**Product**
A compact electric joint actuator for the legs of small research robots: one unit that turns one link against the next and reports its motion.

**Who needs it and why**
Robotics labs that build and rebuild legs. They need strong, light joints that yield when a leg hits the ground, and that a small workshop can make and repair.

**Targets**
- Torque: 5 N m peak, 2 N m for one minute from cold, 1.1 N m continuous up to 100 rpm
- Speed: 300 rpm, endless rotation
- Load on the output: 5 kg
- Lost motion at the output: under 1°
- Yields to a push with the power off
- Mass: at most 400 g
- Size: at most 80 mm across and 40 mm high, cables aside

**Supply and signals**
- 24 V, 15 A peak; 100 W for a minute, 20 W continuous
- The robot's driver reads A, B, index and SPI at 5 V, and a motor thermistor
- The robot always starts from its folded rest pose

**Must fit**
- Fixed link: 58 mm bore; four M2.5 screws on a 66.5 mm circle; two 3 mm dowel holes on a 66 mm circle, 25° and 210° past one screw. The sensor plug must be reachable with the link on.
- Driven link: four M2 screws of class 12.9 on a 16 mm circle, in spigots with 3 mm noses, and a 3 mm centring pin

**Environment**
Indoors, dry, about 25 °C.

**Volume and cost**
- 10 a year
- Aim: €900 each, with all tooling paid off by the first ten

**Maker**
A small robotics workshop with printers, a laser cutter, CNC lathes and mills, a hobbing machine, a broaching press and electronics benches. Suppliers do heat treatment, grinding, plating, casting, moulding, sheet metal and circuit boards. Nobody nearby has wire erosion.

# The design

### What 5 N m in a hand-sized joint means

The peak is the same as 5 kg on a 100 mm lever: 49 N × 0.1 m = 4.9 N m. At 2 N m and 300 rpm the output gives 2 × 31.4 = 63 W. The supply allows 100 W, so a reducer at 50 % is out: it would need 126 W before any motor loss. The joint must also yield when pushed, which calls for a low ratio and little friction.

### Where the torque comes from

I take a frameless inrunner with a 60 mm stator and a 13 mm stack. It gives 1.25 N m at 15 A and runs at 1,500 rpm.

| Choice | Alternative | Why it loses |
|---|---|---|
| Motor with 5:1 reducer | Direct drive | An 80 mm body holds a 68 mm stator. Torque grows with diameter squared, so 13 mm of stack gives 1.6 N m, and 5 N m needs over 40 mm of stack alone |
| Planetary stage | Cycloidal stage | Its disc orbits at motor speed, so it needs a second disc or a counterweight, plus eccentric bearings and output pins |
| Gears inside the rotor | Gears in line with the motor | Gear stage with bearings 23.2 mm + stator 13.8 mm + encoder 6 mm = 43 mm, over the limit |
| Printed shell | Milled aluminium shell | About 57 g of prints becomes about 130 g, which takes the joint from 336 to 409 g; it also costs more machining |

Twelve sun teeth and a fixed ring of 48 give 1 + 48/12 = 5. With 85 % efficiency the peak is 1.25 × 5 × 0.85 = 5.3 N m, and the speed is 1,500/5 = 300 rpm.

### Teeth that fit in a 26.6 mm cup

The rotor's aluminium cup leaves 26.6 mm for the gears. Module 0.4 fits, with three planets on a radius of 6.15 mm. At 5 N m each pin carries 5/3/0.00615 = 271 N, half from each mesh. A tooth then sees about 136/(7.6 × 0.4 × 0.3) = 150 MPa at its root. ASA breaks at about a third of that, so the gears are steel.

The pins are held at both ends. As cantilevers they would bend at 271 × 4.3/0.785 = 1,480 MPa; between carrier and plate it is about 370 MPa. Both ends' holes are blind, so no pin can walk out into the rotor. Each planet runs on two PTFE-lined bushes at 271/(2 × 2 × 3) = 23 MPa.

### Keeping plastic out of the gear train

The steel ring gear seats both carrier bearings, a 6705 and a 6703, so no print lies between ring and planets. Their seals also hold the grease, apart from a 0.3 mm gap round the rotor's nose. A 50 N side load at the hub's face puts 50 × 21.2/19.2 = 55 N on the 6705.

The rotor runs in a 6706 in the base and a 683 in the carrier, at the sun's tip. A wave spring pushes it against the 683 with 5.7 × 1.8 = 10 N, which takes up tolerances and the prints' growth without shims.

### Torque through a printed shell

The ring gear passes 4 N m to the housing by four lugs and four dogs. Their flanks total about 18 mm² at a radius of about 19 mm, so the print sees 12 MPa if all share. Printed play of 0.2 mm a side would let the ring turn 0.4/19 = 1.2°. Four fifths of that reach the output, about 1°, which is the whole allowance. The pocket is therefore milled to 0.02 mm a side.

Two dowels take the joint's torque to the fixed link: 5/0.066 = 76 N each. One enters a round hole in the housing, the other a slot aimed at the first, so an error in their distance doesn't jam the base. The link's M2.5 screws pull against steel spacers, so their preload can't creep away.

At the output, four steel sleeves stand in the carrier and pass through the printed hub. Four M2 screws at 1.5 kN hold 4 × 1,500 × 0.15 × 0.008 = 7 N m by friction, steel on steel.

### Heat is the price of plastic

Plastic conducts heat poorly. Windows in the end plate and vents in the wall open the winding to air. I estimate that the shell sheds 8 W with the winding at 85 °C. In an ASA shell the current would have to be cut from 75 °C, 10 K too early for the continuous load. Housing and base are therefore polycarbonate, which softens about 40 K later. A thermistor between two coils lets the driver cut the current from 90 °C, down to nothing at 105 °C.

### How ten a year are made

A mould can't be paid off by ten units, so the shell is printed and only its working faces are cut.

| Piece | Material | Process and what it asks |
|---|---|---|
| Housing | Polycarbonate | Printed face down; stator lands, ring pocket, dowel hole and slot milled in one set-up |
| Base | Polycarbonate | Printed spigot up; bush seat and dowel holes cut in one set-up |
| Encoder cover, hub | ASA | Printed |
| Bearing bush | Aluminium 6061-T6 | Turned; bored in a collet to keep the thin wall round |
| Rotor adapter | Aluminium 6061-T6 | Turned; seats finished in one holding |
| Ring gear | 42CrMo4 | Turned, milled, broached; clear bores at both ends of the teeth |
| Sun, planets | 16MnCr5 | Turned, hobbed, case-hardened, ground |
| Carrier, carrier plate | C45 | Turned, milled or drilled, reamed |
| Hub sleeves | 42CrMo4 | Turned from hexagon bar, nickel-plated |
| Encoder board | FR4 | Etched and soldered |

Motor, bearings, pins, bushes, spring, magnet, sensor and fasteners are bought.

### Sensing and wires

A magnet on the rotor turns 1.3 mm above the encoder board's sensor, an AS5047P, which runs on 5 V and gives A, B, index and SPI. SPI gives the rotor's angle at switch-on; the folded rest pose tells which of five 72° sectors the output is in. That saves an output sensor.

Nine encoder wires leave through a channel in the base, above the fixed link's face, where the cover's tongue grips them. Two fingers reach the plug through a bay in the cover. The phase leads pass under a 1.5 mm bridge in the end plate and rise through the window. The end plate also has two plug recesses, small holes in its spokes and four nut traps in its rim.

### Building and opening it

1. Build the planets on the carrier plate, close them with the carrier, and press the group into the greased ring gear.
2. Screw this gearbox into the housing from inside, then slide in the stator, leads first.
3. Slip in the rotor on a strip of film and turn it until the sun meshes.
4. Close with the base. Its four M2 screws enter from the side, and a key reaches them through the rim holes.
5. Plug in the board, fit the cover, then the hub and its sleeves from outside.

The base comes off the same way, so rotor and rear bearing can be reached without opening the gearbox.

### Against the brief

| Target | Verdict |
|---|---|
| 5 N m peak | To be tested: the drive gives 5.3 N m, but the printed pocket and the carrier plate's joint must prove it. The plate takes half the torque, so by friction each M1.6 screw needs 2.5/(3 × 0.15 × 0.006) = 926 N, about the limit of class 12.9; before release the plate must be keyed to the carrier's posts |
| 2 N m for a minute | To be tested: about 20 W into 51 J/K of copper and iron warms them 24 K |
| 1.1 N m continuous | To be tested: it needs 8 W shed, by estimate with the winding at 85 °C, which is 90 − 85 = 5 K under the cut. The polycarbonate shell and the motor must both stand the limits of 90 and 105 °C |
| 300 rpm, endless | Speed met, 300 rpm. Endless turning to be tested with the link on: the joint has no stop, but the phase leads rise about 13 mm above the end plate, and the link must clear them |
| 5 kg on the output | To be tested: at the hub's face it puts 55 N on the larger bearing, but a load that overhangs also tilts the ring gear in its printed seat |
| Lost motion under 1° | To be tested: gears 0.35°, bushes 0.2°, ring pocket 0.1°, about 0.7° in all |
| Yields when pushed | To be tested; one 5:1 stage, no brake |
| 400 g | Met: the pieces add up to 336 g |
| 80 × 40 mm | Met, 72.3 × 34 mm, over the corners of the mounting nuts |
| 24 V, 15 A; 100 W and 20 W | To be tested: estimated at 63/0.85 + 20 = 94 W and 11.5 + 8 = 19.5 W, with the motor's iron losses not counted |
| Links, driver and plug access | Links met: 56 mm cover in the 58 mm bore, M2.5 on 66.5 mm, dowels on 66 mm at 25° and 210°, M2 on 16 mm, 3.1 mm seats for the 3 mm noses, 3 mm centring hole. Driver missed so far: the sensor has the right signals, but the encoder board's circuit is still to be designed. To be tested: two fingers must fit the 32 mm bay |
| €900 | Not costed; printing, stock bearings and no moulds serve it, but the first ten must also pay for the ring gear's broach |

Four weak spots remain. The joint goes limp without power, and a robot that drops can crush a hand. It has to yield, so a brake is out, and the robot needs an overhead line that catches its body. The winding is open to dust and water. Dry rooms spare it the water, but steel dust clings to magnets, so windows and vents need a mesh, which isn't in the model yet. The rest pose must be right at switch-on, or the leg can swing 72° or more wrong and hit someone; the leg needs a contactless switch, still to be tested, that lets the driver start only when it is folded. The planet pins' light fit in the plate may have no grip, so retaining compound keeps them from turning.

Still open, and not in the model that follows:

- Catching the robot and checking its pose: no release before both work
- The encoder board's tracks, capacitors and sensor settings: no release before the driver reads the joint
- Keys between the carrier plate and the carrier's posts: no release before they are in
- Mesh over windows and vents: to be fitted before the heat test, because it slows the air
- Heat test of shell and motor up to 105 °C: until it is passed, the driver cuts the current from 75 °C to nothing at 90 °C, and release for continuous duty waits

design.py (build123d, millimetres) builds the pieces and their assembly, and ends with product, the parts list, where each made piece names the folder of its shop programs. Its other words: bodies: what moves as one, the first standing still; joins: how the copies of a body hold; joints: a tree, each at 0 in the pose drawn; flexible: thin and springy; couples: gears, screws, belts and cables; cables: drawn only; order: each copy with the way it comes from, and how far; show: about six seconds of the product at work; planet: wheels on a carrier; part_of: the larger machine; yearly: how many are made in a year; spec: the ratings, loads, sizes and flows of such a product; drives: what moves each axis; tools: tool points with their payload. Part 1 of 2:

FILE: design.py
"""Printed joint actuator: frameless inrunner, 5:1 planetary stage inside its rotor, incremental magnetic encoder."""
from math import acos, cos, degrees, hypot, pi, radians, sin, tan

from build123d import *


# ---- Bought parts
BIG_BEARING = (25, 32, 4)  # 6705-2RS: bore, outside, width
REAR_BEARING = (30, 37, 4)  # 6706-2RS
CARRIER_BEARING = (17, 23, 4)  # 6703-2RS
PILOT_BEARING = (3, 7, 3)  # 683
INNER_RACE, OUTER_RACE, RACEWAY = 1.1, 0.9, 0.3  # walls of the thin bearings' rings, and the depth of their grooves
WAVE_SPRING, WAVES, SPRING_FITTED, SPRING_FREE = (34.2, 36.8, 0.3), 3, 1, 2.8  # bore, outside, strip; 5.7 N a mm
PIN_D, PIN_L, PIN_OVER = 2, 14, 0.01  # hardened dowel, m6
PLANET_BUSH = (PIN_D + 0.03, 3.5, 3)  # steel-backed, PTFE-lined: bore, seat, length
WASHER_BORE, WASHER_D, WASHER_T = 2.1, 5, 0.2
DOWEL_D, DOWEL_L = 3, 12  # ISO 2338
SPACER_D, SPACER_L = 3.5, 6  # round the fixed link's screws
MAGNET_D, MAGNET_T = 6, 2.5
M2_CLEAR, M25_CLEAR, M16_CLEAR = 2.2, 2.7, 1.8
M2_SINK_D, SUNK = 4.7, 0.1  # 90 degree countersink for ISO 10642 M2; the head lies this far under the face
M2_NUT, M25_NUT = (4, 1.6), (5, 2)  # ISO 4032: across flats, height
M2_INSERT, SHORT_INSERT = (3, 3), (3, 2.5)  # outside, length
HUB_SCREW_D, HUB_SCREW_L, HUB_SCREW_HEAD = 2, 5, (3, 0.6)  # JCIS 10-70 pan head
LEAD_IN, PRINT_PLAY, CUT_PLAY = 0.3, 0.2, 0.02  # play a side, on faces as printed and on those that are cut afterwards

# ---- Housing; heights are above the floor
BODY_D, TOP_Z, PLATE_T, EDGE = 72, 34, 5, 0.5
BASE_Z = 6  # the encoder cover's height
SEAM_Z = 10
LIP_D, LIP_T = 29.5, 1.2
WINDOWS, WINDOW_R0, WINDOW_R1, WINDOW_CORNER, SPOKE_W = 8, 20, 29.4, 2.5, 6
PITCH = 360 / WINDOWS
BRIDGE_AT, BRIDGE_T = 135, 1.5  # the phase leads pass under this spoke
RECESS_AT, RECESS_R, RECESS_W, RIB_W = 225, 19.3, 11, 3
RIM_R = 66.5 / 2
SPOKE_HOLE_D, SPOKE_HOLES = 2.1, [(26, 0), (26, 90), (26, 180), (26, 270), (25, 45), (25, 315)]  # radius, angle
TRAP_R, TRAP_L, TRAP_W, TRAPS_AT = 32, 4.5, 2.4, (34, 56, 124, 326)
VENT_W, VENT_Z, VENT_H = 8.5, 19, 8
FLUTE_W, FLUTE_R, FLUTE_Z = 6, 34.1, 12.7
FLUTE_HOLE_D = 2.4  # ISO 273 medium for the M2 housing screws, so that only the dowels locate the base
NUT_SLOT_Z, NUT_SLOT_H, NUT_SLOT_W = BASE_Z + SPACER_L, 2.1, M25_NUT[0] - 0.06  # tight on the nut's flats
KEY_W, KEY_H, KEY_TAPER, KEY_RELIEF_W = 2.1, 0.6, 1.5, 8
DOWEL_R, DOWELS_AT, DOWEL_PROUD, DOWEL_HOLE = 33, (160, 345), 2, 7  # not opposite, so that base and link go on one way only
DOWEL_SLOT_W, DOWEL_FLOAT = DOWEL_D + 2 * CUT_PLAY, 0.1  # the second dowel's slot: width, and half the length of its flanks
DOWEL_LINE = sum(DOWELS_AT) / 2 + 90  # heading from the first dowel to the second, which the slot follows
BOSS_Z = 27.4  # underside of the boss round the ring gear's flange
PLATE_Z = TOP_Z - PLATE_T
OUTPUT_BEARING_Z = TOP_Z - LIP_T - BIG_BEARING[2]
SEAT_D = 34.6  # the ring gear's pilot, round the 6705
CABLE_AT = 67.5  # the sensors' wires leave on this side

# ---- Frameless motor
STATOR_D, YOKE_R, SLOTS = 60, 27.7, 24
STATOR_BORE, STACK, STATOR_Z, INSULATOR_T = 39, 13, 13.4, 0.4
TOOTH_W, SHOE_T, SLOT_MOUTH = 2, 1.2, 1.4
COIL_R0, COIL_R1, COIL_W0, COIL_W1, COIL_SUNK = 21.6, 27.4, 3.2, 5.6, 0.9
COIL_TURNS, COIL_RIDGE = 6, 0.08  # the wire lies as ridges on one solid
LINER_W, LINER_T, LINER_PROUD = 1.3, 1.5, 0.8
ROTOR_D, ROTOR_BORE, POLES, POLE_T, POLE_GAP = 38.2, 30, 28, 1.8, 0.6
STATOR_SEAT_D, STATOR_ROOM_D = STATOR_D + 0.06, STATOR_D + 2 * PRINT_PLAY  # over the milled lands; beside the keys
STATOR_TOP = STATOR_Z + STACK + INSULATOR_T
STATOR_FOOT = STATOR_Z - INSULATOR_T
LINK_WIRE_D, LINK_WIRE = 0.6, [(25, 202.5, -0.4), (24.2, 202.5, 1.1), (22.6, 203, 1.4), (21.1, 206, 1.2), (21, 210, 0)]  # radius, angle, height over the stator
NTC_D, NTC_L, NTC_R, NTC_Z = 2.8, 3.6, 21.8, 12.2  # the thermistor lies between two coils
NTC_NOTCH = (2, 0.9)  # for its wires: width, height

# ---- Planetary stage
MODULE, PRESSURE_ANGLE, SHIFT = 0.4, 20, 0.4  # sun and ring are shifted
THINNING, SUN_THINNING = 0.015, 0.03  # of each tooth, for backlash; the sun has 0.05 of radial room for the rotor's run-out
SUN_TEETH, PLANET_TEETH, RING_TEETH, PLANETS = 12, 18, 48, 3
RATIO = 1 + RING_TEETH / SUN_TEETH
ALPHA = radians(PRESSURE_ANGLE)
WORKING_INVOLUTE = tan(ALPHA) - ALPHA + 2 * SHIFT * tan(ALPHA) / (SUN_TEETH + PLANET_TEETH)
WORKING_ANGLE = (3 * WORKING_INVOLUTE) ** (1 / 3) - 0.4 * WORKING_INVOLUTE
ORBIT_R = round(MODULE * (SUN_TEETH + PLANET_TEETH) / 2 * cos(ALPHA) / cos(WORKING_ANGLE), 3)  # centre distance of the shifted mesh
PLANET_W, PLANET_BORE, PLANET_D = 8, PLANET_BUSH[1], MODULE * (PLANET_TEETH + 2)
SUN_D = MODULE * (SUN_TEETH + 2 + 2 * SHIFT)
RING_ROOT_D, RING_BORE = MODULE * (RING_TEETH + 2.5 + 2 * SHIFT), 18.8
TOOTH_CHAMFER = 0.2

# ---- Hub and hub sleeves
HUB_D, HUB_T, HUB_TURN = BIG_BEARING[0] - 0.2, 3.2, 40
HUB_FOOT_D, HUB_FOOT_H, DISH_D, DISH_H = 22.6, 1.5, 23, 2  # the hub's foot stands in the carrier's dish
HUB_SCREW_R, HUB_POCKET_DEPTH = 8, 2.4
HUB_DISH, HUB_RECESS, HUB_HOLE_D = (12, 0.4), (5.6, 1.8), 3.2  # diameter, depth
HEX_AF, HEX_H, HEX_CHAMFER, HEX_CBORE = 4, 1.6, 0.2, (3.1, 0.7)  # the hub sleeve's head
SHANK_D, SHANK_BORE, SHANK_SEAT = 3.2, 2.1, (3.22, 0.8)  # its shank, and the seat for it in the carrier
HUB_Z = TOP_Z - LIP_T - HUB_T
HEX_Z = HUB_Z + HUB_T - HUB_POCKET_DEPTH
SHANK_L = HEX_Z - HUB_Z + SHANK_SEAT[1]

# ---- Carrier and carrier plate
CARRIER_Z, CARRIER_D, POST_H = 14.3, 18, 8.6
FLANGE_D, FLANGE_RISE, SHOULDER_D, SHOULDER_T = 21.6, 0.4, 26.8, 0.8  # the shoulder bears on the 6705's inner ring only
JOURNAL_D = BIG_BEARING[0] + 0.01  # k5
POCKET_R, CARRIER_BORE, PILOT_SEAT_D, PILOT_RELIEF = 4.3, 7.4, PILOT_BEARING[1] - 0.01, (5.4, 0.4)
PIN_SLIP_D, PIN_REAMED, PIN_CORE_D, PIN_DRILLED = PIN_D + 0.02, 2.9, PIN_D - 0.1, 3.4
POST_SCREW_R, POST_THREAD, POST_DRILLED = 6, 4.2, 5.6
POST_SCREW_D, POST_CORE_D = 1.6, 1.25  # M1.6 with its tap drill
HUB_CORE_D, HUB_THREAD, HUB_DRILLED, HUB_SCREWS_AT = 1.6, 3.8, 4.4, 15  # blind M2, from the sleeve's seat; the angle keeps them off the pins
CENTRE_HOLE = (3, 1.8)  # for the driven link's centring pin
CARRIER_FACE, CARRIER_SHOULDER = HUB_Z - CARRIER_Z, OUTPUT_BEARING_Z - CARRIER_Z
CARRIER_H = CARRIER_FACE + DISH_H
PLATE_JOURNAL_D, PLATE_COLLAR_D, PLATE_COLLAR_T, PLATE_BORE = CARRIER_BEARING[0] + 0.01, 18.2, 0.7, 7.2
PLATE_CBORE = (3.3, 1.9)
CARRIER_PLATE_T = CARRIER_BEARING[2] + PLATE_COLLAR_T
CARRIER_PLATE_Z = CARRIER_Z - CARRIER_PLATE_T
PLANET_Z = CARRIER_Z + (POST_H - PLANET_W) / 2

# ---- Ring gear
RING_D, RING_NECK_D, RING_NECK_H, RING_FLANGE_D, RING_FLANGE_T = 25.4, 29, 1.8, 35, 1.6
LUG_R, LUG_W, LUG_CORNER, LUG_FILLET, LUG_Z = 20.2, 5.6, 1.5, 1.3, 28.2
DOG_R, DOG_W, DOG_CORNER = 20, 3.2, 0.3  # four dogs between the lugs
DOG_SLOT_R, DOG_SLOT_CORNER = 21.4, 1.3  # their slots in the housing
RING_THROAT_D, RING_FOOT_D, RING_RECESS, RING_RELIEF = 22.4, 33.6, (27.6, 1.2), (30, 0.3)
RING_SEAT_BORE, RING_SEAT_DEPTH, RING_SEAT_FLOOR = BIG_BEARING[1] - 0.01, 3.8, 1.8  # K7 for the output bearing
SKIRT_BORE, SKIRT_H = CARRIER_BEARING[1] + 0.01, CARRIER_PLATE_T  # H7: the 6703's outer ring stands still and floats
LUG_TOP, INSERT_HOLE = LUG_Z + RING_FLANGE_T, SHORT_INSERT[1] + 0.8
RING_H, RING_BLANK_D = OUTPUT_BEARING_Z + RING_SEAT_DEPTH - CARRIER_Z, 2 * LUG_R + LUG_W + 1

# ---- Base and bearing bush
SPIGOT_D, SPIGOT_BORE, SPIGOT_H = STATOR_D - 2 * PRINT_PLAY, 56.4, 2.8
BUSH_D, BUSH_FLANGE_D, BUSH_H, BUSH_LIP = 40, 42, 5.4, (33.8, 0.8)
BUSH_BORE, BUSH_SEAT_D = REAR_BEARING[1] + 0.01, BUSH_D + 2 * CUT_PLAY  # H7, for the sprung outer ring to slide in
DOWEL_SEAT_D = DOWEL_D - 0.03
CHANNEL_W, CHANNEL_H, CHANNEL_R = 10, 1.2, 21.4  # in the base's underside, for the encoder wires
REAR_BEARING_Z = BASE_Z + BUSH_LIP[1] + SPRING_FITTED

# ---- Rotor adapter, with heights from its bearing shoulder, and sun gear
ADAPTER_Z = REAR_BEARING_Z + REAR_BEARING[2]
REAR_JOURNAL_D, REAR_JOURNAL_L = REAR_BEARING[0] + 0.01, 4.6  # k5
COLLAR_D, COLLAR_T = 31.8, STATOR_Z - ADAPTER_Z
ROTOR_SEAT_D, CUP_TOP, CUP_BORE = ROTOR_BORE + 0.05, 11.4, 26.6
CUP_FLOOR = CARRIER_PLATE_Z - 0.5 - ADAPTER_Z
SUN_Z = CARRIER_Z - 0.3
NOSE_D, NOSE_TOP, SUN_SEAT_D = 6.6, SUN_Z - ADAPTER_Z, 4
MAGNET_BOSS_D, MAGNET_BOSS_H, MAGNET_POCKET = 9, 1.6, (MAGNET_D + 0.1, 2.1)
ADAPTER_FOOT = -REAR_JOURNAL_L - MAGNET_BOSS_H
SUN_SHANK_D, SUN_SHANK_L, SUN_W = SUN_SEAT_D + 0.01, 6, 8.6
SUN_KNURL_D, SUN_KNURL_L = SUN_SEAT_D + 0.07, 3  # straight knurl, drawn plain
SUN_COLLAR_D, SUN_COLLAR_L, SUN_TIP_D, SUN_TIP_L = 4, 0.3, PILOT_BEARING[0] - 0.01, 2.9  # the tip slips into the 683
MAGNET_Z = ADAPTER_Z + ADAPTER_FOOT + MAGNET_POCKET[1] - MAGNET_T

# ---- Encoder cover and board, with the plug toward +Y
ENCODER_TURN = CABLE_AT - 90
COVER_D, COVER_WALL, COVER_FLOOR, COVER_DECK, COVER_TONGUE = 56, 1.8, 1.6, 4, 0.6
COVER_SCREW_R, COVER_SCREWS_AT, COVER_BOSS_D, COVER_SINK = 23.5, (25, 155, 235, 305), 6.6, 0.8  # uneven, so that it goes on one way only
BAY_W, BAY_Y = 32, 12  # finger room round the plug
BOARD_W, BOARD_T, BOARD_Z, BOARD_HOLES, BOARD_CORNER = 21, 1, 1.8, 15, 1.5
BOARD_TAB_W, BOARD_TAB_Y, BOARD_PAD_D, BOARD_PLAY, SOCKET_Y = 14, 17.8, 6, 0.5, 17
SOCKET = (11, 4.25, 2.9)  # JST SH, nine poles: width, depth, height
SOCKET_MOUTH, PLUG_GRIP, WIRE_D = (9.6, 3, 1.9), (10, 2, 2.8), 0.8
SENSOR, SENSOR_SPAN = (5, 4.4, 1.1), 6.4  # TSSOP-14: length, width, height; width over the leads

# ---- Phase leads
LEAD_D, SLEEVE_D, SLEEVE_HEADING, SLEEVE_RISE = 2, 2.7, 34, 29
SLEEVE_NECK_D, SLEEVE_SEAM = 2.5, 4  # the seam is where two lengths of tube overlap
SLEEVES = [((-15.7, 23.2, 32), 11), ((-13.3, 20.9, 32), 11), ((-10.9, 18.6, 32), 13)]  # start, length
SPLICE_D, SPLICE_L, SPLICE_AT, SPLICE_RADII = 2.8, 6, 159, (27.1, 24.7, 22.3)
SPLICE_Z = STATOR_TOP + 3.2


def polar(r, angle, z=0):
    return Vector(r * cos(radians(angle)), r * sin(radians(angle)), z)


def rims(builder, *places):
    """The round edges about the piece's axis at each (diameter, height)."""
    circles = builder.edges().filter_by(GeomType.CIRCLE)
    return [e for e in circles for d, z in places
            if abs(2 * e.radius - d) < 1e-3 and (e.arc_center - Vector(0, 0, z)).length < 1e-3]


def half_section(*points):
    """A turned piece's half section, from (diameter, height) corners."""
    with BuildSketch(Plane.XZ) as section:
        Polygon(*[(d / 2, z) for d, z in points], align=None)
    return section.sketch


def flank(teeth, shift, thinning, r0, r1):
    """(radius, half the tooth's angle) along an involute flank, which runs radially inside the base circle."""
    pitch_r = MODULE * teeth / 2
    base_r = pitch_r * cos(ALPHA)
    at_base = (pi / 2 + 2 * shift * tan(ALPHA)) / teeth - thinning / (2 * pitch_r) + tan(ALPHA) - ALPHA
    radii = [r0 + (r1 - r0) * k / 6 for k in range(7)]
    rolls = [acos(min(base_r / r, 1)) for r in radii]
    return [(r, degrees(at_base - tan(a) + a)) for r, a in zip(radii, rolls)]


def tooth_gaps(teeth, shift, thinning):
    """The gaps that the hob cuts, with rounded roots; a tooth points along +X."""
    root_r = MODULE * (teeth / 2 - 1.25 + shift)
    side = [polar(r, 180 / teeth - half) for r, half in flank(teeth, shift, thinning, root_r + 0.08, root_r + 2.35 * MODULE)]
    other = [Vector(p.X, -p.Y) for p in side]
    with BuildSketch() as gap:
        with BuildLine():
            Spline(*side)
            ThreePointArc(side[-1], (side[-1].length, 0), other[-1])
            Spline(*other)
            ThreePointArc(other[0], (root_r, 0), side[0])
        make_face()
    with BuildSketch() as gaps:
        with PolarLocations(0, teeth, start_angle=180 / teeth):
            add(gap.sketch)
    return gaps.sketch


RING_FLANK = flank(RING_TEETH, SHIFT, -THINNING, RING_BORE / 2 - 0.1, RING_ROOT_D / 2 - 0.04)


def ring_gaps():
    """The gaps that the broach cuts; one lies on +X."""
    side = [polar(r, half) for r, half in RING_FLANK]
    other = [Vector(p.X, -p.Y) for p in side]
    with BuildSketch() as gap:
        with BuildLine():
            Spline(*side)
            ThreePointArc(side[-1], (RING_ROOT_D / 2, 0), other[-1])
            Spline(*other)
            Line(other[0], side[0])
        make_face()
    with BuildSketch() as gaps:
        with PolarLocations(0, RING_TEETH):
            add(gap.sketch)
    return gaps.sketch


def lugged_outline(play=0, dog_r=DOG_R, dog_corner=DOG_CORNER):
    """The ring gear's flange with its four lugs and four dogs; with play and longer dogs, its pocket in the housing."""
    with BuildSketch() as outline:
        Circle(RING_FLANGE_D / 2 + play)
        with Locations(Rot(0, 0, 0), Rot(0, 0, 90)):
            RectangleRounded(2 * LUG_R + LUG_W + 2 * play, LUG_W + 2 * play, LUG_CORNER + play)
            RectangleRounded(2 * dog_r, DOG_W + 2 * play, dog_corner, rotation=45)
        roots = [v for v in outline.vertices() if abs(hypot(v.X, v.Y) - RING_FLANGE_D / 2 - play) < 1e-3]
        fillet(roots, LUG_FILLET - play)
    return outline.sketch


def window_outlines():
    """Six rounded windows; the two beside the bridge are one long opening under it."""
    with BuildSketch() as ring:
        Circle(WINDOW_R1)
        Circle(WINDOW_R0, mode=Mode.SUBTRACT)
        with Locations(*[Rot(0, 0, k * PITCH) for k in range(WINDOWS) if k * PITCH != BRIDGE_AT]):
            Rectangle(BODY_D, SPOKE_W, align=(Align.MIN, Align.CENTER), mode=Mode.SUBTRACT)
        fillet(ring.vertices(), WINDOW_CORNER)
        with Locations(Rot(0, 0, RECESS_AT - PITCH)):
            Rectangle(BODY_D, BODY_D, align=Align.MIN, mode=Mode.SUBTRACT)
    return ring.sketch


def make_housing():
    """End plate and wall in one print. Its origin is on the seam. Stator lands, ring gear seat, dowel hole and dowel slot are cut in one set-up."""
    top, plate, seat = TOP_Z - SEAM_Z, PLATE_Z - SEAM_Z, LUG_TOP - SEAM_Z
    boss, ledge, bore, pocket = BOSS_Z - SEAM_Z, STATOR_TOP - SEAM_Z, SEAT_D + 2 * CUT_PLAY, RING_FLANGE_D + 2 * CUT_PLAY
    with BuildPart() as housing:
        revolve(half_section(
            (STATOR_SEAT_D, 0), (BODY_D, 0), (BODY_D, top), (LIP_D, top), (LIP_D, top - LIP_T), (bore, top - LIP_T), (bore, seat),
            (pocket, seat), (pocket, boss), (2 * WINDOW_R0, boss), (2 * WINDOW_R0, plate), (2 * WINDOW_R1, plate),
            (2 * WINDOW_R1, ledge), (STATOR_SEAT_D, ledge)), Axis.Z)
        chamfer(rims(housing, (BODY_D, top), (STATOR_SEAT_D, 0)), EDGE)
        chamfer(rims(housing, (pocket, boss)), LEAD_IN)
        # Reliefs between the stator's lands, and in them the tapered keys that take its torque
        with BuildSketch():
            with PolarLocations(STATOR_D / 2, WINDOWS):
                Rectangle(KEY_RELIEF_W, KEY_RELIEF_W)
            Circle(STATOR_ROOM_D / 2, mode=Mode.INTERSECT)
        extrude(amount=ledge, mode=Mode.SUBTRACT)
        for k in range(WINDOWS):
            with BuildSketch(Plane.YZ.rotated((0, 0, k * PITCH)).offset(STATOR_D / 2 - KEY_H)):
                Polygon((-KEY_W / 4, EDGE), (KEY_W / 4, EDGE), (KEY_W / 2, EDGE + KEY_TAPER), (KEY_W / 2, ledge),
                        (-KEY_W / 2, ledge), (-KEY_W / 2, EDGE + KEY_TAPER), align=None)
            extrude(amount=2 * KEY_H)
        # Windows, and the bridge over the leads
        with BuildSketch(Plane.XY.offset(plate)):
            add(window_outlines())
        extrude(amount=PLATE_T, mode=Mode.SUBTRACT)
        with BuildSketch(Plane.XY.offset(top)):
            with Locations(Rot(0, 0, BRIDGE_AT) * Pos((WINDOW_R0 + WINDOW_R1) / 2, 0)):
                Rectangle(WINDOW_R1 - WINDOW_R0 + 2, SPOKE_W)
        extrude(amount=-BRIDGE_T)
        # Two plug recesses out to the rim
        with BuildSketch(Plane.XY.offset(plate)):
            with Locations(*[Rot(0, 0, RECESS_AT) * Pos(RECESS_R, side * (RIB_W + RECESS_W) / 2) for side in (-1, 1)]):
                Rectangle(BODY_D / 2, RECESS_W, align=(Align.MIN, Align.CENTER))
        extrude(amount=PLATE_T, mode=Mode.SUBTRACT)
        # Pocket that centres and keys the ring gear, and holes for its inserts
        with BuildSketch(Plane.XY.offset(boss)):
            add(lugged_outline(CUT_PLAY, DOG_SLOT_R, DOG_SLOT_CORNER))
            with PolarLocations(WINDOW_R0, 4):
                Rectangle(LUG_R + LUG_W / 2 + LEAD_IN - WINDOW_R0, 2 * SPOKE_W, align=(Align.MIN, Align.CENTER))
        extrude(amount=seat - boss, mode=Mode.SUBTRACT)
        with BuildSketch(Plane.XY.offset(seat)):
            with PolarLocations(LUG_R, 4):
                Circle(SHORT_INSERT[0] / 2)
        extrude(amount=INSERT_HOLE, mode=Mode.SUBTRACT)
        # Holes in the spokes and the rim; the one under the rib is blind
        with BuildSketch(Plane.XY.offset(plate)):
            with Locations(*[polar(r, angle) for r, angle in SPOKE_HOLES]):
                Circle(SPOKE_HOLE_D / 2)
        extrude(amount=PLATE_T, mode=Mode.SUBTRACT)
        with BuildSketch():
            with PolarLocations(RIM_R, 4):
                Circle(FLUTE_HOLE_D / 2)
            with PolarLocations(RIM_R, 4, start_angle=PITCH):
                Circle(M25_CLEAR / 2)
        extrude(amount=VENT_Z - SEAM_Z, mode=Mode.SUBTRACT)
        with BuildSketch(Plane.XY.offset(VENT_Z - SEAM_Z)):
            with Locations(*[polar(RIM_R, k * PITCH) for k in range(WINDOWS) if k * PITCH != RECESS_AT]):
                Circle(M25_CLEAR / 2)
        extrude(amount=TOP_Z - VENT_Z, mode=Mode.SUBTRACT)
        # Nut traps for radial M2 screws
        for angle in TRAPS_AT:
            with Locations(Rot(0, 0, angle) * Pos(TRAP_R, 0, top - PLATE_T / 2)):
                Box(TRAP_W, TRAP_L, PLATE_T, mode=Mode.SUBTRACT)
                Cylinder(M2_CLEAR / 2, BODY_D / 2 - TRAP_R, rotation=(0, 90, 0),
                         align=(Align.CENTER, Align.CENTER, Align.MIN), mode=Mode.SUBTRACT)
        # Vents onto the stator's back
        with BuildSketch(Plane.XY.offset(VENT_Z - SEAM_Z)):
            with PolarLocations(YOKE_R, WINDOWS, start_angle=PITCH / 2):
                Rectangle(BODY_D / 2 - YOKE_R, VENT_W, align=(Align.MIN, Align.CENTER))
        extrude(amount=VENT_H, mode=Mode.SUBTRACT)
        # Flutes for the housing screws, which a key reaches through the rim holes
        with BuildSketch(Plane.XY.offset(FLUTE_Z - SEAM_Z)):
            with PolarLocations(FLUTE_R + FLUTE_W / 2, 4):
                SlotCenterToCenter(FLUTE_W, FLUTE_W)
        extrude(amount=PLATE_Z - FLUTE_Z, mode=Mode.SUBTRACT)
        # Slots for the ISO 4032 M2.5 nuts that take the fixed link's screws from below
        with BuildSketch(Plane.XY.offset(NUT_SLOT_Z - SEAM_Z)):
            with PolarLocations(RIM_R, 4, start_angle=PITCH):
                RegularPolygon(NUT_SLOT_W / 2, 6, major_radius=False)
                Rectangle(NUT_SLOT_W, NUT_SLOT_W, align=(Align.MIN, Align.CENTER))
        extrude(amount=NUT_SLOT_H, mode=Mode.SUBTRACT)
        # Room for the spacers under those nuts
        with BuildSketch():
            with PolarLocations(RIM_R, 4, start_angle=PITCH):
                Circle(SPACER_D / 2 + PRINT_PLAY)
        extrude(amount=NUT_SLOT_Z - SEAM_Z, mode=Mode.SUBTRACT)
        # A round hole on the first dowel locates the base; a slot on the second clocks it and takes up the error in their distance
        hole_at, slot_at = [polar(DOWEL_R, angle) for angle in DOWELS_AT]
        with BuildSketch():
            with Locations(hole_at):
                Circle(DOWEL_D / 2)
            with Locations(slot_at):
                SlotCenterToCenter(2 * DOWEL_FLOAT, DOWEL_SLOT_W, rotation=DOWEL_LINE)
        extrude(amount=DOWEL_HOLE, mode=Mode.SUBTRACT)
        chamfer([e for e in housing.edges().filter_by_position(Axis.Z, 0, 0) for at in (hole_at, slot_at) if (e @ 0.5 - at).length < 0.6 * DOWEL_D], LEAD_IN)
        # Notch for the thermistor's wires
        with Locations(Rot(0, 0, CABLE_AT)):
            Box(BODY_D, *NTC_NOTCH, align=(Align.MIN, Align.CENTER, Align.MIN), mode=Mode.SUBTRACT)
    return housing.part


def make_base():
    """Closes the housing and shuts the stator in. The bush's seat and the dowel holes are cut in one set-up."""
    seam = SEAM_Z - BASE_Z
    spigot = seam + SPIGOT_H
    with BuildPart() as base:
        revolve(half_section(
            (BUSH_SEAT_D, 0), (BODY_D, 0), (BODY_D, seam), (SPIGOT_D, seam), (SPIGOT_D, spigot), (SPIGOT_BORE, spigot),
            (SPIGOT_BORE, seam), (BUSH_SEAT_D, seam)), Axis.Z)
        chamfer(rims(base, (BODY_D, 0)), EDGE)
        chamfer(rims(base, (SPIGOT_D, spigot), (BUSH_SEAT_D, seam)), LEAD_IN)
        # Notches for the housing's keys and the thermistor's wires
        with BuildSketch(Plane.XY.offset(seam)):
            with PolarLocations(STATOR_D / 2, WINDOWS):
                Rectangle(STATOR_D - SPIGOT_BORE + 1, KEY_W + 2 * LEAD_IN)
            with PolarLocations(STATOR_D / 2, 1, start_angle=CABLE_AT):
                Rectangle(STATOR_D - SPIGOT_BORE + 1, NTC_NOTCH[0])
        extrude(amount=spigot - seam, mode=Mode.SUBTRACT)
        # Groove that centres the encoder cover
        with BuildSketch():
            Circle(COVER_D / 2 + 0.1)
            Circle(COVER_D / 2 - COVER_WALL - PRINT_PLAY, mode=Mode.SUBTRACT)
        extrude(amount=COVER_TONGUE + PRINT_PLAY, mode=Mode.SUBTRACT)
        # Channel that takes the encoder wires out above the fixed link's face
        with Locations(Rot(0, 0, CABLE_AT) * Pos(CHANNEL_R, 0)):
            Box(BODY_D / 2, CHANNEL_W, CHANNEL_H, align=(Align.MIN, Align.CENTER, Align.MIN), mode=Mode.SUBTRACT)
        # Inserts for the housing and cover screws, the mounting spacers and the dowels
        with PolarLocations(RIM_R, 4):
            Hole(M2_INSERT[0] / 2)
        with Locations(*[polar(COVER_SCREW_R, ENCODER_TURN + angle) for angle in COVER_SCREWS_AT]):
            Hole(M2_INSERT[0] / 2)
        with PolarLocations(RIM_R, 4, start_angle=PITCH):
            Hole((SPACER_D + PRINT_PLAY) / 2)
        with Locations(*[polar(DOWEL_R, angle, seam) for angle in DOWELS_AT]):
            CounterSinkHole(DOWEL_SEAT_D / 2, DOWEL_D / 2 + LEAD_IN, counter_sink_angle=90)
    return base.part


def make_bearing_bush():
    """The rear bearing's seat; its lip carries the wave spring"""
    seam, (lip_d, lip) = SEAM_Z - BASE_Z, BUSH_LIP
    with BuildPart() as bush:
        revolve(half_section(
            (lip_d, 0), (BUSH_D, 0), (BUSH_D, seam), (BUSH_FLANGE_D, seam), (BUSH_FLANGE_D, BUSH_H), (BUSH_BORE, BUSH_H),
            (BUSH_BORE, lip), (lip_d, lip)), Axis.Z)
        chamfer(rims(bush, (BUSH_D, 0), (BUSH_BORE, BUSH_H)), LEAD_IN)
    return bush.part


def make_encoder_cover():
    """Carries the encoder board, and stands in the fixed link's bore. Its tongue grips the wires in the base's channel"""
    inside, top = COVER_D - 2 * COVER_WALL, BASE_Z + COVER_TONGUE
    screws = [Rot(0, 0, angle) * Pos(COVER_SCREW_R, 0) for angle in COVER_SCREWS_AT]
    with BuildPart() as cover:
        revolve(half_section((0, 0), (COVER_D, 0), (COVER_D, top), (inside, top), (inside, COVER_FLOOR), (0, COVER_FLOOR)), Axis.Z)
        chamfer(rims(cover, (COVER_D, 0)), EDGE)
        chamfer(rims(cover, (COVER_D, top), (inside, top)), LEAD_IN)
        # Deck round the board, so that a thumb on the cover can't push the sensor into the magnet
        with BuildSketch():
            Circle((COVER_D - COVER_WALL) / 2)
            RectangleRounded(BOARD_W + 2 * BOARD_PLAY, BOARD_W + 2 * BOARD_PLAY, BOARD_CORNER + BOARD_PLAY, mode=Mode.SUBTRACT)
            with Locations((0, BOARD_W / 2 - BOARD_CORNER)):
                Rectangle(BOARD_W + 2 * BOARD_PLAY, COVER_D, align=(Align.CENTER, Align.MIN), mode=Mode.SUBTRACT)
        extrude(amount=COVER_DECK)
        with BuildSketch():
            with Locations(*screws):
                Circle(COVER_BOSS_D / 2)
                Rectangle(COVER_BOSS_D / 2 + 0.4, COVER_BOSS_D, align=(Align.MIN, Align.CENTER))
        extrude(amount=BASE_Z)
        with BuildSketch():
            with GridLocations(BOARD_HOLES, BOARD_HOLES, 2, 2):
                Circle(BOARD_PAD_D / 2)
        extrude(amount=BOARD_Z)
        # Bay through the floor, in which two fingers reach the plug, with the link on or off
        with BuildSketch():
            with Locations((0, BAY_Y)):
                Rectangle(BAY_W, COVER_D, align=(Align.CENTER, Align.MIN))
            Circle(inside / 2, mode=Mode.INTERSECT)
            RectangleRounded(BOARD_TAB_W, 2 * BOARD_TAB_Y, BOARD_CORNER, mode=Mode.SUBTRACT)
        extrude(amount=COVER_DECK, mode=Mode.SUBTRACT)
        with Locations(*[at * Pos(0, 0, COVER_SINK) * Rot(180, 0, 0) for at in screws]):
            CounterSinkHole(M2_CLEAR / 2, M2_SINK_D / 2, counter_sink_angle=90)
        with Locations(Rot(180, 0, 0)):
            with GridLocations(BOARD_HOLES, BOARD_HOLES, 2, 2):
                CounterSinkHole(M2_CLEAR / 2, M2_SINK_D / 2, counter_sink_angle=90)
    return cover.part


def make_hub():
    """The printed face of the output. Four steel sleeves pass through it, so it carries neither the link's clamp nor its torque."""
    rim, dish, recess = HUB_FOOT_H + (HUB_D - HUB_FOOT_D) / 2, HUB_T - HUB_DISH[1], HUB_T - HUB_RECESS[1]
    with BuildPart() as hub:
        revolve(half_section(
            (HUB_HOLE_D, 0), (HUB_FOOT_D, 0), (HUB_FOOT_D, HUB_FOOT_H), (HUB_D, rim), (HUB_D, HUB_T), (HUB_DISH[0], HUB_T),
            (HUB_DISH[0], dish), (HUB_RECESS[0], dish), (HUB_RECESS[0], recess), (HUB_HOLE_D, recess)), Axis.Z)
        chamfer(rims(hub, (HUB_FOOT_D, 0)), LEAD_IN)
        # Pockets for the sleeves' heads
        with BuildSketch(Plane.XY.offset(HUB_T)):
            with PolarLocations(HUB_SCREW_R, 4):
                RegularPolygon(HEX_AF / 2 + 0.1, 6, major_radius=False, rotation=30)
        extrude(amount=-HUB_POCKET_DEPTH, mode=Mode.SUBTRACT)
        with PolarLocations(HUB_SCREW_R, 4):
            Hole((SHANK_D + LEAD_IN) / 2)
    return hub.part


def make_hub_sleeve():
    """A hollow dowel that stands in the carrier and holds the hub by its head; its origin is under the head.
    The driven link has four spigots that bear on the heads and key in the counterbores. In place of the hub screws it takes
    four M2 of class 12.9, 2.5 to 3.5 deep in the carrier: at 1.5 kN each they hold 7 N m by friction alone, steel on steel."""
    corners, floor = 1.16 * HEX_AF, HEX_H - HEX_CBORE[1]
    with BuildPart() as sleeve:
        revolve(half_section(
            (SHANK_BORE, -SHANK_L), (SHANK_D, -SHANK_L), (SHANK_D, 0), (corners, 0), (corners, HEX_H - HEX_CHAMFER), (HEX_AF, HEX_H),
            (HEX_CBORE[0], HEX_H), (HEX_CBORE[0], floor), (SHANK_BORE, floor)), Axis.Z)
        chamfer(rims(sleeve, (SHANK_D, -SHANK_L)), 0.1)
        with BuildSketch(Plane.XY.offset(-SHANK_L)):
            RegularPolygon(HEX_AF / 2, 6, major_radius=False)
        extrude(amount=SHANK_L + HEX_H, mode=Mode.INTERSECT)
    return sleeve.part


def make_carrier():
    """Three posts, the output bearing's journal and the link's four blind threads in one piece; its origin is at the posts' feet"""
    flange, under, web = POST_H + FLANGE_RISE, CARRIER_SHOULDER - SHOULDER_T, POST_H + PILOT_BEARING[2]
    relief, centre, seat = web + PILOT_RELIEF[1], CARRIER_FACE - CENTRE_HOLE[1], CARRIER_FACE - SHANK_SEAT[1]
    up, down = (Align.CENTER, Align.CENTER, Align.MIN), (Align.CENTER, Align.CENTER, Align.MAX)
    with BuildPart() as carrier:
        revolve(half_section(
            (CARRIER_BORE, 0), (CARRIER_D, 0), (CARRIER_D, flange), (FLANGE_D, flange), (FLANGE_D, under), (SHOULDER_D, under),
            (SHOULDER_D, CARRIER_SHOULDER), (JOURNAL_D, CARRIER_SHOULDER), (JOURNAL_D, CARRIER_H), (DISH_D, CARRIER_H), (DISH_D, CARRIER_FACE),
            (CENTRE_HOLE[0], CARRIER_FACE), (CENTRE_HOLE[0], centre), (0, centre), (0, relief), (PILOT_RELIEF[0], relief), (PILOT_RELIEF[0], web),
            (PILOT_SEAT_D, web), (PILOT_SEAT_D, POST_H + 0.2), (CARRIER_BORE, POST_H)), Axis.Z)
        chamfer(rims(carrier, (CARRIER_D, 0), (FLANGE_D, flange), (JOURNAL_D, CARRIER_H), (DISH_D, CARRIER_H), (CENTRE_HOLE[0], CARRIER_FACE)), LEAD_IN)
        # Seats for the hub sleeves, and the M2 threads under them
        with Locations((0, 0, seat)):
            with PolarLocations(HUB_SCREW_R, 4, start_angle=HUB_SCREWS_AT):
                Cylinder(SHANK_SEAT[0] / 2, SHANK_SEAT[1], align=up, mode=Mode.SUBTRACT)
                Cylinder(HUB_SCREW_D / 2, HUB_THREAD, align=down, mode=Mode.SUBTRACT)
                Cylinder(HUB_CORE_D / 2, HUB_DRILLED, align=down, mode=Mode.SUBTRACT)
        # Planet pockets, blind pin holes and M1.6 threads in the posts
        with BuildSketch():
            with PolarLocations(ORBIT_R + POCKET_R, PLANETS):
                SlotCenterToCenter(2 * POCKET_R, 2 * POCKET_R)
        extrude(amount=POST_H, mode=Mode.SUBTRACT)
        with PolarLocations(ORBIT_R, PLANETS):
            Cylinder(PIN_SLIP_D / 2, POST_H + PIN_REAMED, align=up, mode=Mode.SUBTRACT)
            Cylinder(PIN_CORE_D / 2, POST_H + PIN_DRILLED, align=up, mode=Mode.SUBTRACT)
        with PolarLocations(POST_SCREW_R, PLANETS, start_angle=180 / PLANETS):
            Cylinder(POST_SCREW_D / 2, POST_THREAD, align=up, mode=Mode.SUBTRACT)
            Cylinder(POST_CORE_D / 2, POST_DRILLED, align=up, mode=Mode.SUBTRACT)
    return carrier.part


def make_carrier_plate():
    """Closes the carrier, grips the pins and runs in the 6703"""
    width, down = CARRIER_BEARING[2], (Align.CENTER, Align.CENTER, Align.MAX)
    with BuildPart() as plate:
        revolve(half_section(
            (PLATE_BORE, 0), (PLATE_JOURNAL_D, 0), (PLATE_JOURNAL_D, width), (PLATE_COLLAR_D, width),
            (PLATE_COLLAR_D, CARRIER_PLATE_T), (PLATE_BORE, CARRIER_PLATE_T)), Axis.Z)
        chamfer(rims(plate, (PLATE_JOURNAL_D, 0), (PLATE_BORE, 0)), LEAD_IN)
        # The pins' H7 holes are blind, like the carrier's, so that no pin can walk out onto the rotor adapter
        with Locations((0, 0, CARRIER_PLATE_T)):
            with PolarLocations(ORBIT_R, PLANETS):
                Cylinder(PIN_D / 2, PIN_REAMED, align=down, mode=Mode.SUBTRACT)
                Cylinder(PIN_CORE_D / 2, PIN_DRILLED, align=down, mode=Mode.SUBTRACT)
        with Locations(Rot(180, 0, 0)):
            with PolarLocations(POST_SCREW_R, PLANETS, start_angle=180 / PLANETS):
                CounterBoreHole(M16_CLEAR / 2, PLATE_CBORE[0] / 2, PLATE_CBORE[1])
    return plate.part


def make_planet_gear():
    """Runs in two bushes on its hardened pin, with grease between them"""
    with BuildPart() as planet:
        revolve(half_section((PLANET_BORE, 0), (PLANET_D, 0), (PLANET_D, PLANET_W), (PLANET_BORE, PLANET_W)), Axis.Z)
        chamfer(planet.edges().filter_by(GeomType.CIRCLE), TOOTH_CHAMFER)
        extrude(tooth_gaps(PLANET_TEETH, 0, THINNING), amount=PLANET_W, dir=(0, 0, 1), mode=Mode.SUBTRACT)
    return planet.part


def make_sun_gear():
    """A pinion on its own shaft; its origin is on the face that seats on the adapter's nose"""
    collar = SUN_W + SUN_COLLAR_L
    tip = collar + SUN_TIP_L
    with BuildPart() as sun:
        revolve(half_section(
            (0, -SUN_SHANK_L), (SUN_SHANK_D, -SUN_SHANK_L), (SUN_SHANK_D, -SUN_KNURL_L), (SUN_KNURL_D, -SUN_KNURL_L), (SUN_KNURL_D, 0),
            (SUN_D, 0), (SUN_D, SUN_W), (SUN_COLLAR_D, SUN_W), (SUN_COLLAR_D, collar), (SUN_TIP_D, collar), (SUN_TIP_D, tip), (0, tip)), Axis.Z)
        chamfer(rims(sun, (SUN_SHANK_D, -SUN_SHANK_L), (SUN_D, SUN_W), (SUN_TIP_D, tip)), LEAD_IN)
        extrude(tooth_gaps(SUN_TEETH, SHIFT, SUN_THINNING), amount=SUN_W, dir=(0, 0, 1), mode=Mode.SUBTRACT)
    return sun.part


def make_ring_gear():
    """Hangs from the end plate into the rotor. It seats both of the carrier's bearings, so that no print comes between teeth and planets,
    and their seals keep the grease in"""
    flange, face, shoulder = LUG_Z - CARRIER_Z, LUG_TOP - CARRIER_Z, RING_H - RING_SEAT_DEPTH
    foot = shoulder - RING_SEAT_FLOOR
    neck = foot - RING_NECK_H
    with BuildPart() as ring:
        revolve(half_section(
            (RING_BORE, 0), (SKIRT_BORE, 0), (SKIRT_BORE, -SKIRT_H), (RING_D, -SKIRT_H),
            (RING_D, neck), (RING_NECK_D, neck), (RING_NECK_D, foot), (RING_FOOT_D, foot), (RING_FOOT_D, flange),
            (RING_BLANK_D, flange), (RING_BLANK_D, face), (SEAT_D, face), (SEAT_D, RING_H), (RING_SEAT_BORE, RING_H), (RING_SEAT_BORE, shoulder),
            (RING_RELIEF[0], shoulder), (RING_RELIEF[0], shoulder - RING_RELIEF[1]),
            (RING_RECESS[0], shoulder - RING_RELIEF[1]), (RING_RECESS[0], shoulder - RING_RECESS[1]), (RING_THROAT_D, shoulder - RING_RECESS[1]),
            (RING_THROAT_D, POST_H), (RING_BORE, POST_H)), Axis.Z)
        chamfer(rims(ring, (RING_D, -SKIRT_H), (SKIRT_BORE, -SKIRT_H), (RING_NECK_D, neck), (RING_BORE, 0), (SEAT_D, RING_H), (RING_SEAT_BORE, RING_H)), LEAD_IN)
        with BuildSketch():
            add(lugged_outline())
        extrude(amount=RING_H, both=True, mode=Mode.INTERSECT)
        with Locations(Pos(0, 0, flange) * Rot(180, 0, 0)):
            with PolarLocations(LUG_R, 4):
                CounterSinkHole(M2_CLEAR / 2, M2_SINK_D / 2, depth=RING_FLANGE_T, counter_sink_angle=90)
        # Ten a year would be cut by wire; a shop without wire EDM broaches the teeth
        extrude(ring_gaps(), amount=POST_H, dir=(0, 0, 1), mode=Mode.SUBTRACT)
    return ring.part


def make_rotor_adapter():
    """The aluminium cup that joins rotor ring, sun gear and encoder magnet. It runs in the 6706, and by the sun's tip in the 683"""
    heel, pocket = -REAR_JOURNAL_L, ADAPTER_FOOT + MAGNET_POCKET[1]
    with BuildPart() as adapter:
        revolve(half_section(
            (MAGNET_POCKET[0], ADAPTER_FOOT), (MAGNET_BOSS_D, ADAPTER_FOOT), (MAGNET_BOSS_D, heel), (REAR_JOURNAL_D, heel), (REAR_JOURNAL_D, 0),
            (COLLAR_D, 0), (COLLAR_D, COLLAR_T), (ROTOR_SEAT_D, COLLAR_T), (ROTOR_SEAT_D, CUP_TOP), (CUP_BORE, CUP_TOP), (CUP_BORE, CUP_FLOOR),
            (NOSE_D, CUP_FLOOR), (NOSE_D, NOSE_TOP), (SUN_SEAT_D, NOSE_TOP), (SUN_SEAT_D, pocket), (MAGNET_POCKET[0], pocket)), Axis.Z)
        chamfer(rims(adapter, (REAR_JOURNAL_D, heel), (ROTOR_SEAT_D, CUP_TOP), (CUP_BORE, CUP_TOP),
                     (SUN_SEAT_D, NOSE_TOP), (MAGNET_POCKET[0], ADAPTER_FOOT)), LEAD_IN)
    return adapter.part


def make_encoder_board():
    """The sensor sits on the origin, under the magnet"""
    with BuildPart() as board:
        with BuildSketch() as outline:
            Rectangle(BOARD_W, BOARD_W)
            Rectangle(BOARD_TAB_W, BOARD_TAB_Y, align=(Align.CENTER, Align.MIN))
            fillet(outline.vertices(), BOARD_CORNER)
            with GridLocations(BOARD_HOLES, BOARD_HOLES, 2, 2):
                Circle(M2_CLEAR / 2, mode=Mode.SUBTRACT)
        extrude(amount=BOARD_T)
    return board.part


# ---- Bought parts
def make_tube(bore, outside, height, edge=0):
    with BuildPart() as tube:
        revolve(half_section((bore, 0), (outside, 0), (outside, height), (bore, height)), Axis.Z)
        if edge:
            chamfer(tube.edges().filter_by(GeomType.CIRCLE), edge)
    return tube.part


def make_rod(d, length, edge):
    with BuildPart() as rod:
        Cylinder(d / 2, length, align=(Align.CENTER, Align.CENTER, Align.MIN))
        chamfer(rod.edges().filter_by(GeomType.CIRCLE), edge)
    return rod.part


def ball_track(size, play=0):
    """The section of the track in which a thin bearing's balls run."""
    inner, outer = size[0] / 2 + INNER_RACE, size[1] / 2 - OUTER_RACE
    with BuildSketch(Plane.XZ) as track:
        with Locations(((inner + outer) / 2, size[2] / 2)):
            Circle((outer - inner) / 2 + RACEWAY - play)
    return track.sketch


def make_inner_ring(size, wall=INNER_RACE, grooved=True):
    with BuildPart() as ring:
        add(make_tube(size[0], size[0] + 2 * wall, size[2]))
        chamfer(rims(ring, (size[0], 0), (size[0], size[2])), 0.15)
        if grooved:
            revolve(ball_track(size), Axis.Z, mode=Mode.SUBTRACT)
    return ring.part


def make_outer_ring(size, wall=OUTER_RACE, grooved=True):
    with BuildPart() as ring:
        add(make_tube(size[1] - 2 * wall, size[1], size[2]))
        chamfer(rims(ring, (size[1], 0), (size[1], size[2])), 0.2)
        if grooved:
            revolve(ball_track(size), Axis.Z, mode=Mode.SUBTRACT)
    return ring.part


def make_seals(size):
    """The two rubber seals with the balls and cage between them, as one ring"""
    bore, outside = size[0] + 2 * INNER_RACE + 0.1, size[1] - 2 * OUTER_RACE
    with BuildPart() as seals:
        revolve(half_section((bore, 0.15), (outside, 0.15), (outside, size[2] - 0.15), (bore, size[2] - 0.15)), Axis.Z)
        revolve(ball_track(size, 0.03), Axis.Z)
    return seals.part


def make_wave_spring():
    """As fitted; three crests touch the bearing's outer ring, three troughs the bush's lip"""
    bore, outside, strip = WAVE_SPRING
    rise = (SPRING_FITTED - strip) / 2
    inner, outer = (Edge.make_spline([polar(d / 2, angle, rise * (1 - cos(radians(WAVES * angle)))) for angle in range(5, 360, 5)])
                    for d in (bore, outside))
    with BuildPart() as spring:
        add(Solid.extrude(Face.make_surface_from_curves(inner, outer), (0, 0, strip)))
    return spring.part


def make_lamination(height):
    """The stator's section: yoke with key grooves, teeth and shoes."""
    with BuildPart() as stack:
        with BuildSketch():
            Circle(STATOR_BORE / 2 + SHOE_T)
            Circle(STATOR_BORE / 2, mode=Mode.SUBTRACT)
            with PolarLocations(STATOR_BORE / 2, SLOTS, start_angle=180 / SLOTS):
                Rectangle(4 * SHOE_T, SLOT_MOUTH, mode=Mode.SUBTRACT)
            with PolarLocations((STATOR_BORE + SHOE_T) / 2, SLOTS):
                Rectangle(YOKE_R - STATOR_BORE / 2, TOOTH_W, align=(Align.MIN, Align.CENTER))
            add(Circle(STATOR_D / 2, mode=Mode.PRIVATE) - Circle(YOKE_R, mode=Mode.PRIVATE))
            with PolarLocations(STATOR_D / 2, WINDOWS):
                Rectangle(2 * (KEY_H + PRINT_PLAY), KEY_W + 2 * PRINT_PLAY, mode=Mode.SUBTRACT)
        extrude(amount=height)
    return stack.part


def make_coil():
    """One tooth's winding, in ridges that grow toward the yoke; the tooth lies along +X."""
    height, steps = STACK + 2 * INSULATOR_T, 2 * COIL_TURNS
    ridges = [(COIL_R0 + (COIL_R1 - COIL_R0) * k / steps, (COIL_W0 + (COIL_W1 - COIL_W0) * k / steps) / 2 - COIL_RIDGE * (1 - k % 2))
              for k in range(steps + 1)]
    with BuildPart() as coil:
        with BuildSketch(Plane.XY.offset(height - COIL_SUNK)) as side:
            with BuildLine():
                Spline(*ridges)
                Polyline(ridges[-1], (COIL_R1, 0), (COIL_R0, 0), ridges[0])
            make_face()
        revolve(side.sketch, Axis((0, 0, height - COIL_SUNK), (1, 0, 0)), 180)
        extrude(coil.faces().sort_by(Axis.Z)[0], amount=height / 2 - COIL_SUNK)
        mirror(about=Plane.XY.offset(height / 2))
        Box(2 * STATOR_D, TOOTH_W, height, align=(Align.CENTER, Align.CENTER, Align.MIN), mode=Mode.SUBTRACT)
    return coil.part


def make_coil_link():
    """The sleeved wire that runs from one coil over the end turns to the next."""
    with BuildPart() as link:
        with BuildLine() as run:
            Spline(*[polar(*point) for point in LINK_WIRE], tangents=((0, 0, 1), (0, 0, -1)))
        with BuildSketch(Plane(run.line @ 0, z_dir=(0, 0, 1))):
            Circle(LINK_WIRE_D / 2)
        sweep(path=run.line)
    return link.part


def make_slot_liner():
    """Folded insulating paper between two coils; its slot lies along +X."""
    with BuildPart() as liner:
        with BuildSketch():
            with Locations((YOKE_R, 0)):
                Rectangle(2 * LINER_T, LINER_W)
            Circle(YOKE_R, mode=Mode.INTERSECT)
        extrude(amount=STACK + 2 * (INSULATOR_T + LINER_PROUD))
    return liner.part


def make_rotor_ring():
    """Steel ring with its magnets"""
    with BuildPart() as rotor:
        add(make_tube(ROTOR_BORE, ROTOR_D, STACK))
        chamfer(rims(rotor, (ROTOR_BORE, 0), (ROTOR_BORE, STACK)), LEAD_IN)
        with BuildSketch():
            with PolarLocations(ROTOR_D / 2, POLES):
                Rectangle(2 * POLE_T, POLE_GAP)
        extrude(amount=STACK, mode=Mode.SUBTRACT)
    return rotor.part


def make_lead_splices():
    """The three sleeved joints between winding and leads, bonded side by side to the coils."""
    with BuildPart() as splices:
        with Locations(*[Pos(r, SPLICE_L / 2) * Rot(90, 0, 0) for r in SPLICE_RADII]):
            add(make_rod(SPLICE_D, SPLICE_L, 0.6))
    return splices.part


def make_sleeve(length):
    """Heat-shrink tube on a phase lead, drawn in at its seam and at its outer end."""
    with BuildPart() as sleeve:
        revolve(half_section((LEAD_D, 0), (SLEEVE_D, 0), (SLEEVE_D, SLEEVE_SEAM), (SLEEVE_NECK_D, SLEEVE_SEAM), (SLEEVE_D, SLEEVE_SEAM + 1),
                             (SLEEVE_D, length - 3), (SLEEVE_NECK_D, length - 2), (SLEEVE_NECK_D, length), (LEAD_D, length)), Axis.Z)
    return sleeve.part


def make_cap_screw(d, length, head_d, key):
    """ISO 4762."""
    with BuildPart() as screw:
        revolve(half_section((0, -length), (d, -length), (d, 0), (head_d, 0), (head_d, d), (0, d)), Axis.Z)
        chamfer(rims(screw, (d, -length), (head_d, d)), d / 10)
        with BuildSketch(Plane.XY.offset(d)):
            RegularPolygon(key / 2, 6, major_radius=False)
        extrude(amount=-0.55 * d, mode=Mode.SUBTRACT)
    return screw.part


def make_sunk_screw(length):
    """ISO 10642 M2."""
    with BuildPart() as screw:
        revolve(half_section((0, -length), (2, -length), (2, -1.24), (4.48, 0), (0, 0)), Axis.Z)
        chamfer(rims(screw, (2, -length)), 0.2)
        with BuildSketch():
            RegularPolygon(0.65, 6, major_radius=False)
        extrude(amount=-0.9, mode=Mode.SUBTRACT)
    return screw.part


def make_hub_screw():
    """JCIS 10-70 small pan head with a cross recess."""
    head_d, head_h = HUB_SCREW_HEAD
    with BuildPart() as screw:
        revolve(half_section((0, -HUB_SCREW_L), (HUB_SCREW_D, -HUB_SCREW_L), (HUB_SCREW_D, 0), (head_d, 0), (head_d, head_h), (0, head_h)), Axis.Z)
        fillet(rims(screw, (head_d, head_h)), 0.3)
        chamfer(rims(screw, (HUB_SCREW_D, -HUB_SCREW_L)), 0.2)
        with BuildSketch(Plane.XY.offset(head_h)):
            Rectangle(1.6, 0.4)
            Rectangle(0.4, 1.6)
        extrude(amount=-0.8, mode=Mode.SUBTRACT)
    return screw.part


def make_nut(d, size):
    """ISO 4032, corners along X."""
    flats, height = size
    with BuildPart() as nut:
        revolve(half_section((d, 0), (flats, 0), (1.16 * flats, height / 7), (1.16 * flats, height * 6 / 7), (flats, height), (d, height)), Axis.Z)
        with BuildSketch():
            RegularPolygon(flats / 2, 6, major_radius=False)
        extrude(amount=height, mode=Mode.INTERSECT)
    return nut.part

def make_insert(d, size):
    with BuildPart() as insert:
        revolve(half_section((d, -size[1]), (size[0], -size[1]), (size[0], 0), (d, 0)), Axis.Z)
    return insert.part


def make_encoder_sensor():
    """AS5047P in its TSSOP-14 case; its origin is under its middle."""
    with BuildPart() as sensor:
        Box(*SENSOR, align=(Align.CENTER, Align.CENTER, Align.MIN))
        with GridLocations(0.65, 1, 7, 1):
            Box(0.25, SENSOR_SPAN, 0.15, align=(Align.CENTER, Align.CENTER, Align.MIN))
    return sensor.part


def make_encoder_socket():
    """JST SM09B-SRSS-TB; its origin is under its mouth, which faces +Y."""
    with BuildPart() as socket:
        Box(*SOCKET, align=(Align.CENTER, Align.MAX, Align.MIN))
        with Locations((0, 0, SOCKET[2] / 2)):
            Box(*SOCKET_MOUTH, align=(Align.CENTER, Align.MAX, Align.CENTER), mode=Mode.SUBTRACT)
    return socket.part


def make_encoder_plug():
    """JST SHR-09V-S; its origin is in the middle of the socket's mouth."""
    with BuildPart() as plug:
        Box(SOCKET_MOUTH[0] + 0.06, *SOCKET_MOUTH[1:], align=(Align.CENTER, Align.MAX, Align.CENTER))  # friction lock
        Box(*PLUG_GRIP, align=(Align.CENTER, Align.MIN, Align.CENTER))
    return plug.part


# ---- Places
def ring_of(count, r, z, start=0):
    return [Rot(0, 0, start + 360 * k / count) * Pos(r, 0, z) for k in range(count)]


FLIP, ENCODER = Rot(180, 0, 0), Rot(0, 0, ENCODER_TURN)
BOARD_SPOTS = [(x * BOARD_HOLES / 2, y * BOARD_HOLES / 2) for x in (-1, 1) for y in (-1, 1)]
BOARD_TOP = BOARD_Z + BOARD_T
PLUG_Z = BOARD_TOP + SOCKET[2] / 2
# With the carrier half a ring tooth past +X, a sun tooth and a ring tooth lie in each planet's gaps; from there the stage rolls to its place.
CARRIER_TURN, MESHED_AT = HUB_TURN - HUB_SCREWS_AT, 180 / RING_TEETH
ROLLED = CARRIER_TURN - MESHED_AT
SUN_TURN = MESHED_AT + RATIO * ROLLED
PLANET_TURN = 180 / PLANET_TEETH - RING_TEETH / PLANET_TEETH * ROLLED
SLEEVE_WAY = polar(cos(radians(SLEEVE_RISE)), SLEEVE_HEADING, sin(radians(SLEEVE_RISE)))
SLEEVE_PLACES = [Location(Plane(start, z_dir=SLEEVE_WAY)) for start, _ in SLEEVES]

if __name__ == "__main__":
    planet, pin, washer = make_planet_gear(), make_rod(PIN_D + PIN_OVER, PIN_L, 0.2), make_tube(WASHER_BORE, WASHER_D, WASHER_T)
    planet_bush = make_tube(PLANET_BUSH[0], PLANET_BUSH[1] + 0.02, PLANET_BUSH[2], 0.15)
    hub_sleeve, hub_screw = make_hub_sleeve(), make_hub_screw()
    dowel, spacer = make_rod(DOWEL_D, DOWEL_L, LEAD_IN), make_tube(M25_CLEAR, SPACER_D, SPACER_L)
    insulator, coil, liner = make_lamination(INSULATOR_T), make_coil(), make_slot_liner()
    short_sleeve = make_sleeve(SLEEVES[0][1])
    sunk_4, sunk_5, sunk_8 = make_sunk_screw(4), make_sunk_screw(5), make_sunk_screw(8)
    housing_screw, carrier_screw = make_cap_screw(2, 6, 3.8, 1.5), make_cap_screw(1.6, 6, 3, 1.5)
    nut_2, nut_25 = make_nut(2, M2_NUT), make_nut(2.5, M25_NUT)
    insert, short_insert = make_insert(2, M2_INSERT), make_insert(2, SHORT_INSERT)
    assembly = Compound(children=[
        Pos(0, 0, SEAM_Z) * make_housing(),  # Housing-1
        Pos(0, 0, BASE_Z) * make_base(),  # Base-1
        Pos(0, 0, BASE_Z) * make_bearing_bush(),  # Bearing bush-1
        ENCODER * make_encoder_cover(),  # Encoder cover-1
        *[at * housing_screw for at in ring_of(4, RIM_R, FLUTE_Z)],  # Housing screw
        *[at * insert for at in ring_of(4, RIM_R, SEAM_Z)],  # Base insert
        *[at * nut_25 for at in ring_of(4, RIM_R, NUT_SLOT_Z, PITCH)],  # Mounting nut
        *[at * spacer for at in ring_of(4, RIM_R, BASE_Z, PITCH)],  # Mounting spacer
        *[Pos(polar(DOWEL_R, angle, BASE_Z - DOWEL_PROUD)) * dowel for angle in DOWELS_AT],  # Base dowel
        *[ENCODER * Pos(polar(COVER_SCREW_R, angle, COVER_SINK + SUNK)) * FLIP * sunk_8 for angle in COVER_SCREWS_AT],  # Cover screw
        *[ENCODER * Pos(polar(COVER_SCREW_R, angle, BASE_Z)) * FLIP * insert for angle in COVER_SCREWS_AT],  # Cover insert
        Pos(0, 0, STATOR_Z) * make_lamination(STACK),  # Stator core-1
        *[Pos(0, 0, z) * insulator for z in (STATOR_FOOT, STATOR_Z + STACK)],  # Stator insulator
        *[at * coil for at in ring_of(SLOTS, 0, STATOR_FOOT)],  # Stator coil
        *[at * liner for at in ring_of(SLOTS, 0, STATOR_FOOT - LINER_PROUD, 180 / SLOTS)],  # Slot liner
        Pos(0, 0, STATOR_TOP) * make_coil_link(),  # Coil link-1
        Rot(0, 0, CABLE_AT) * Pos(NTC_R, 0, NTC_Z) * Rot(0, 90, 0) * make_rod(NTC_D, NTC_L, 0.4),  # Thermistor-1
        Rot(0, 0, SPLICE_AT) * Pos(0, 0, SPLICE_Z) * make_lead_splices(),  # Lead splices-1
        *[at * short_sleeve for at in SLEEVE_PLACES[:2]],  # Lead sleeve
        SLEEVE_PLACES[2] * make_sleeve(SLEEVES[2][1]),  # Long lead sleeve-1
        Pos(0, 0, CARRIER_Z) * make_ring_gear(),  # Ring gear-1
        *[at * FLIP * sunk_4 for at in ring_of(4, LUG_R, LUG_Z + SUNK)],  # Ring gear screw
        *[at * FLIP * short_insert for at in ring_of(4, LUG_R, LUG_TOP)],  # Ring gear insert
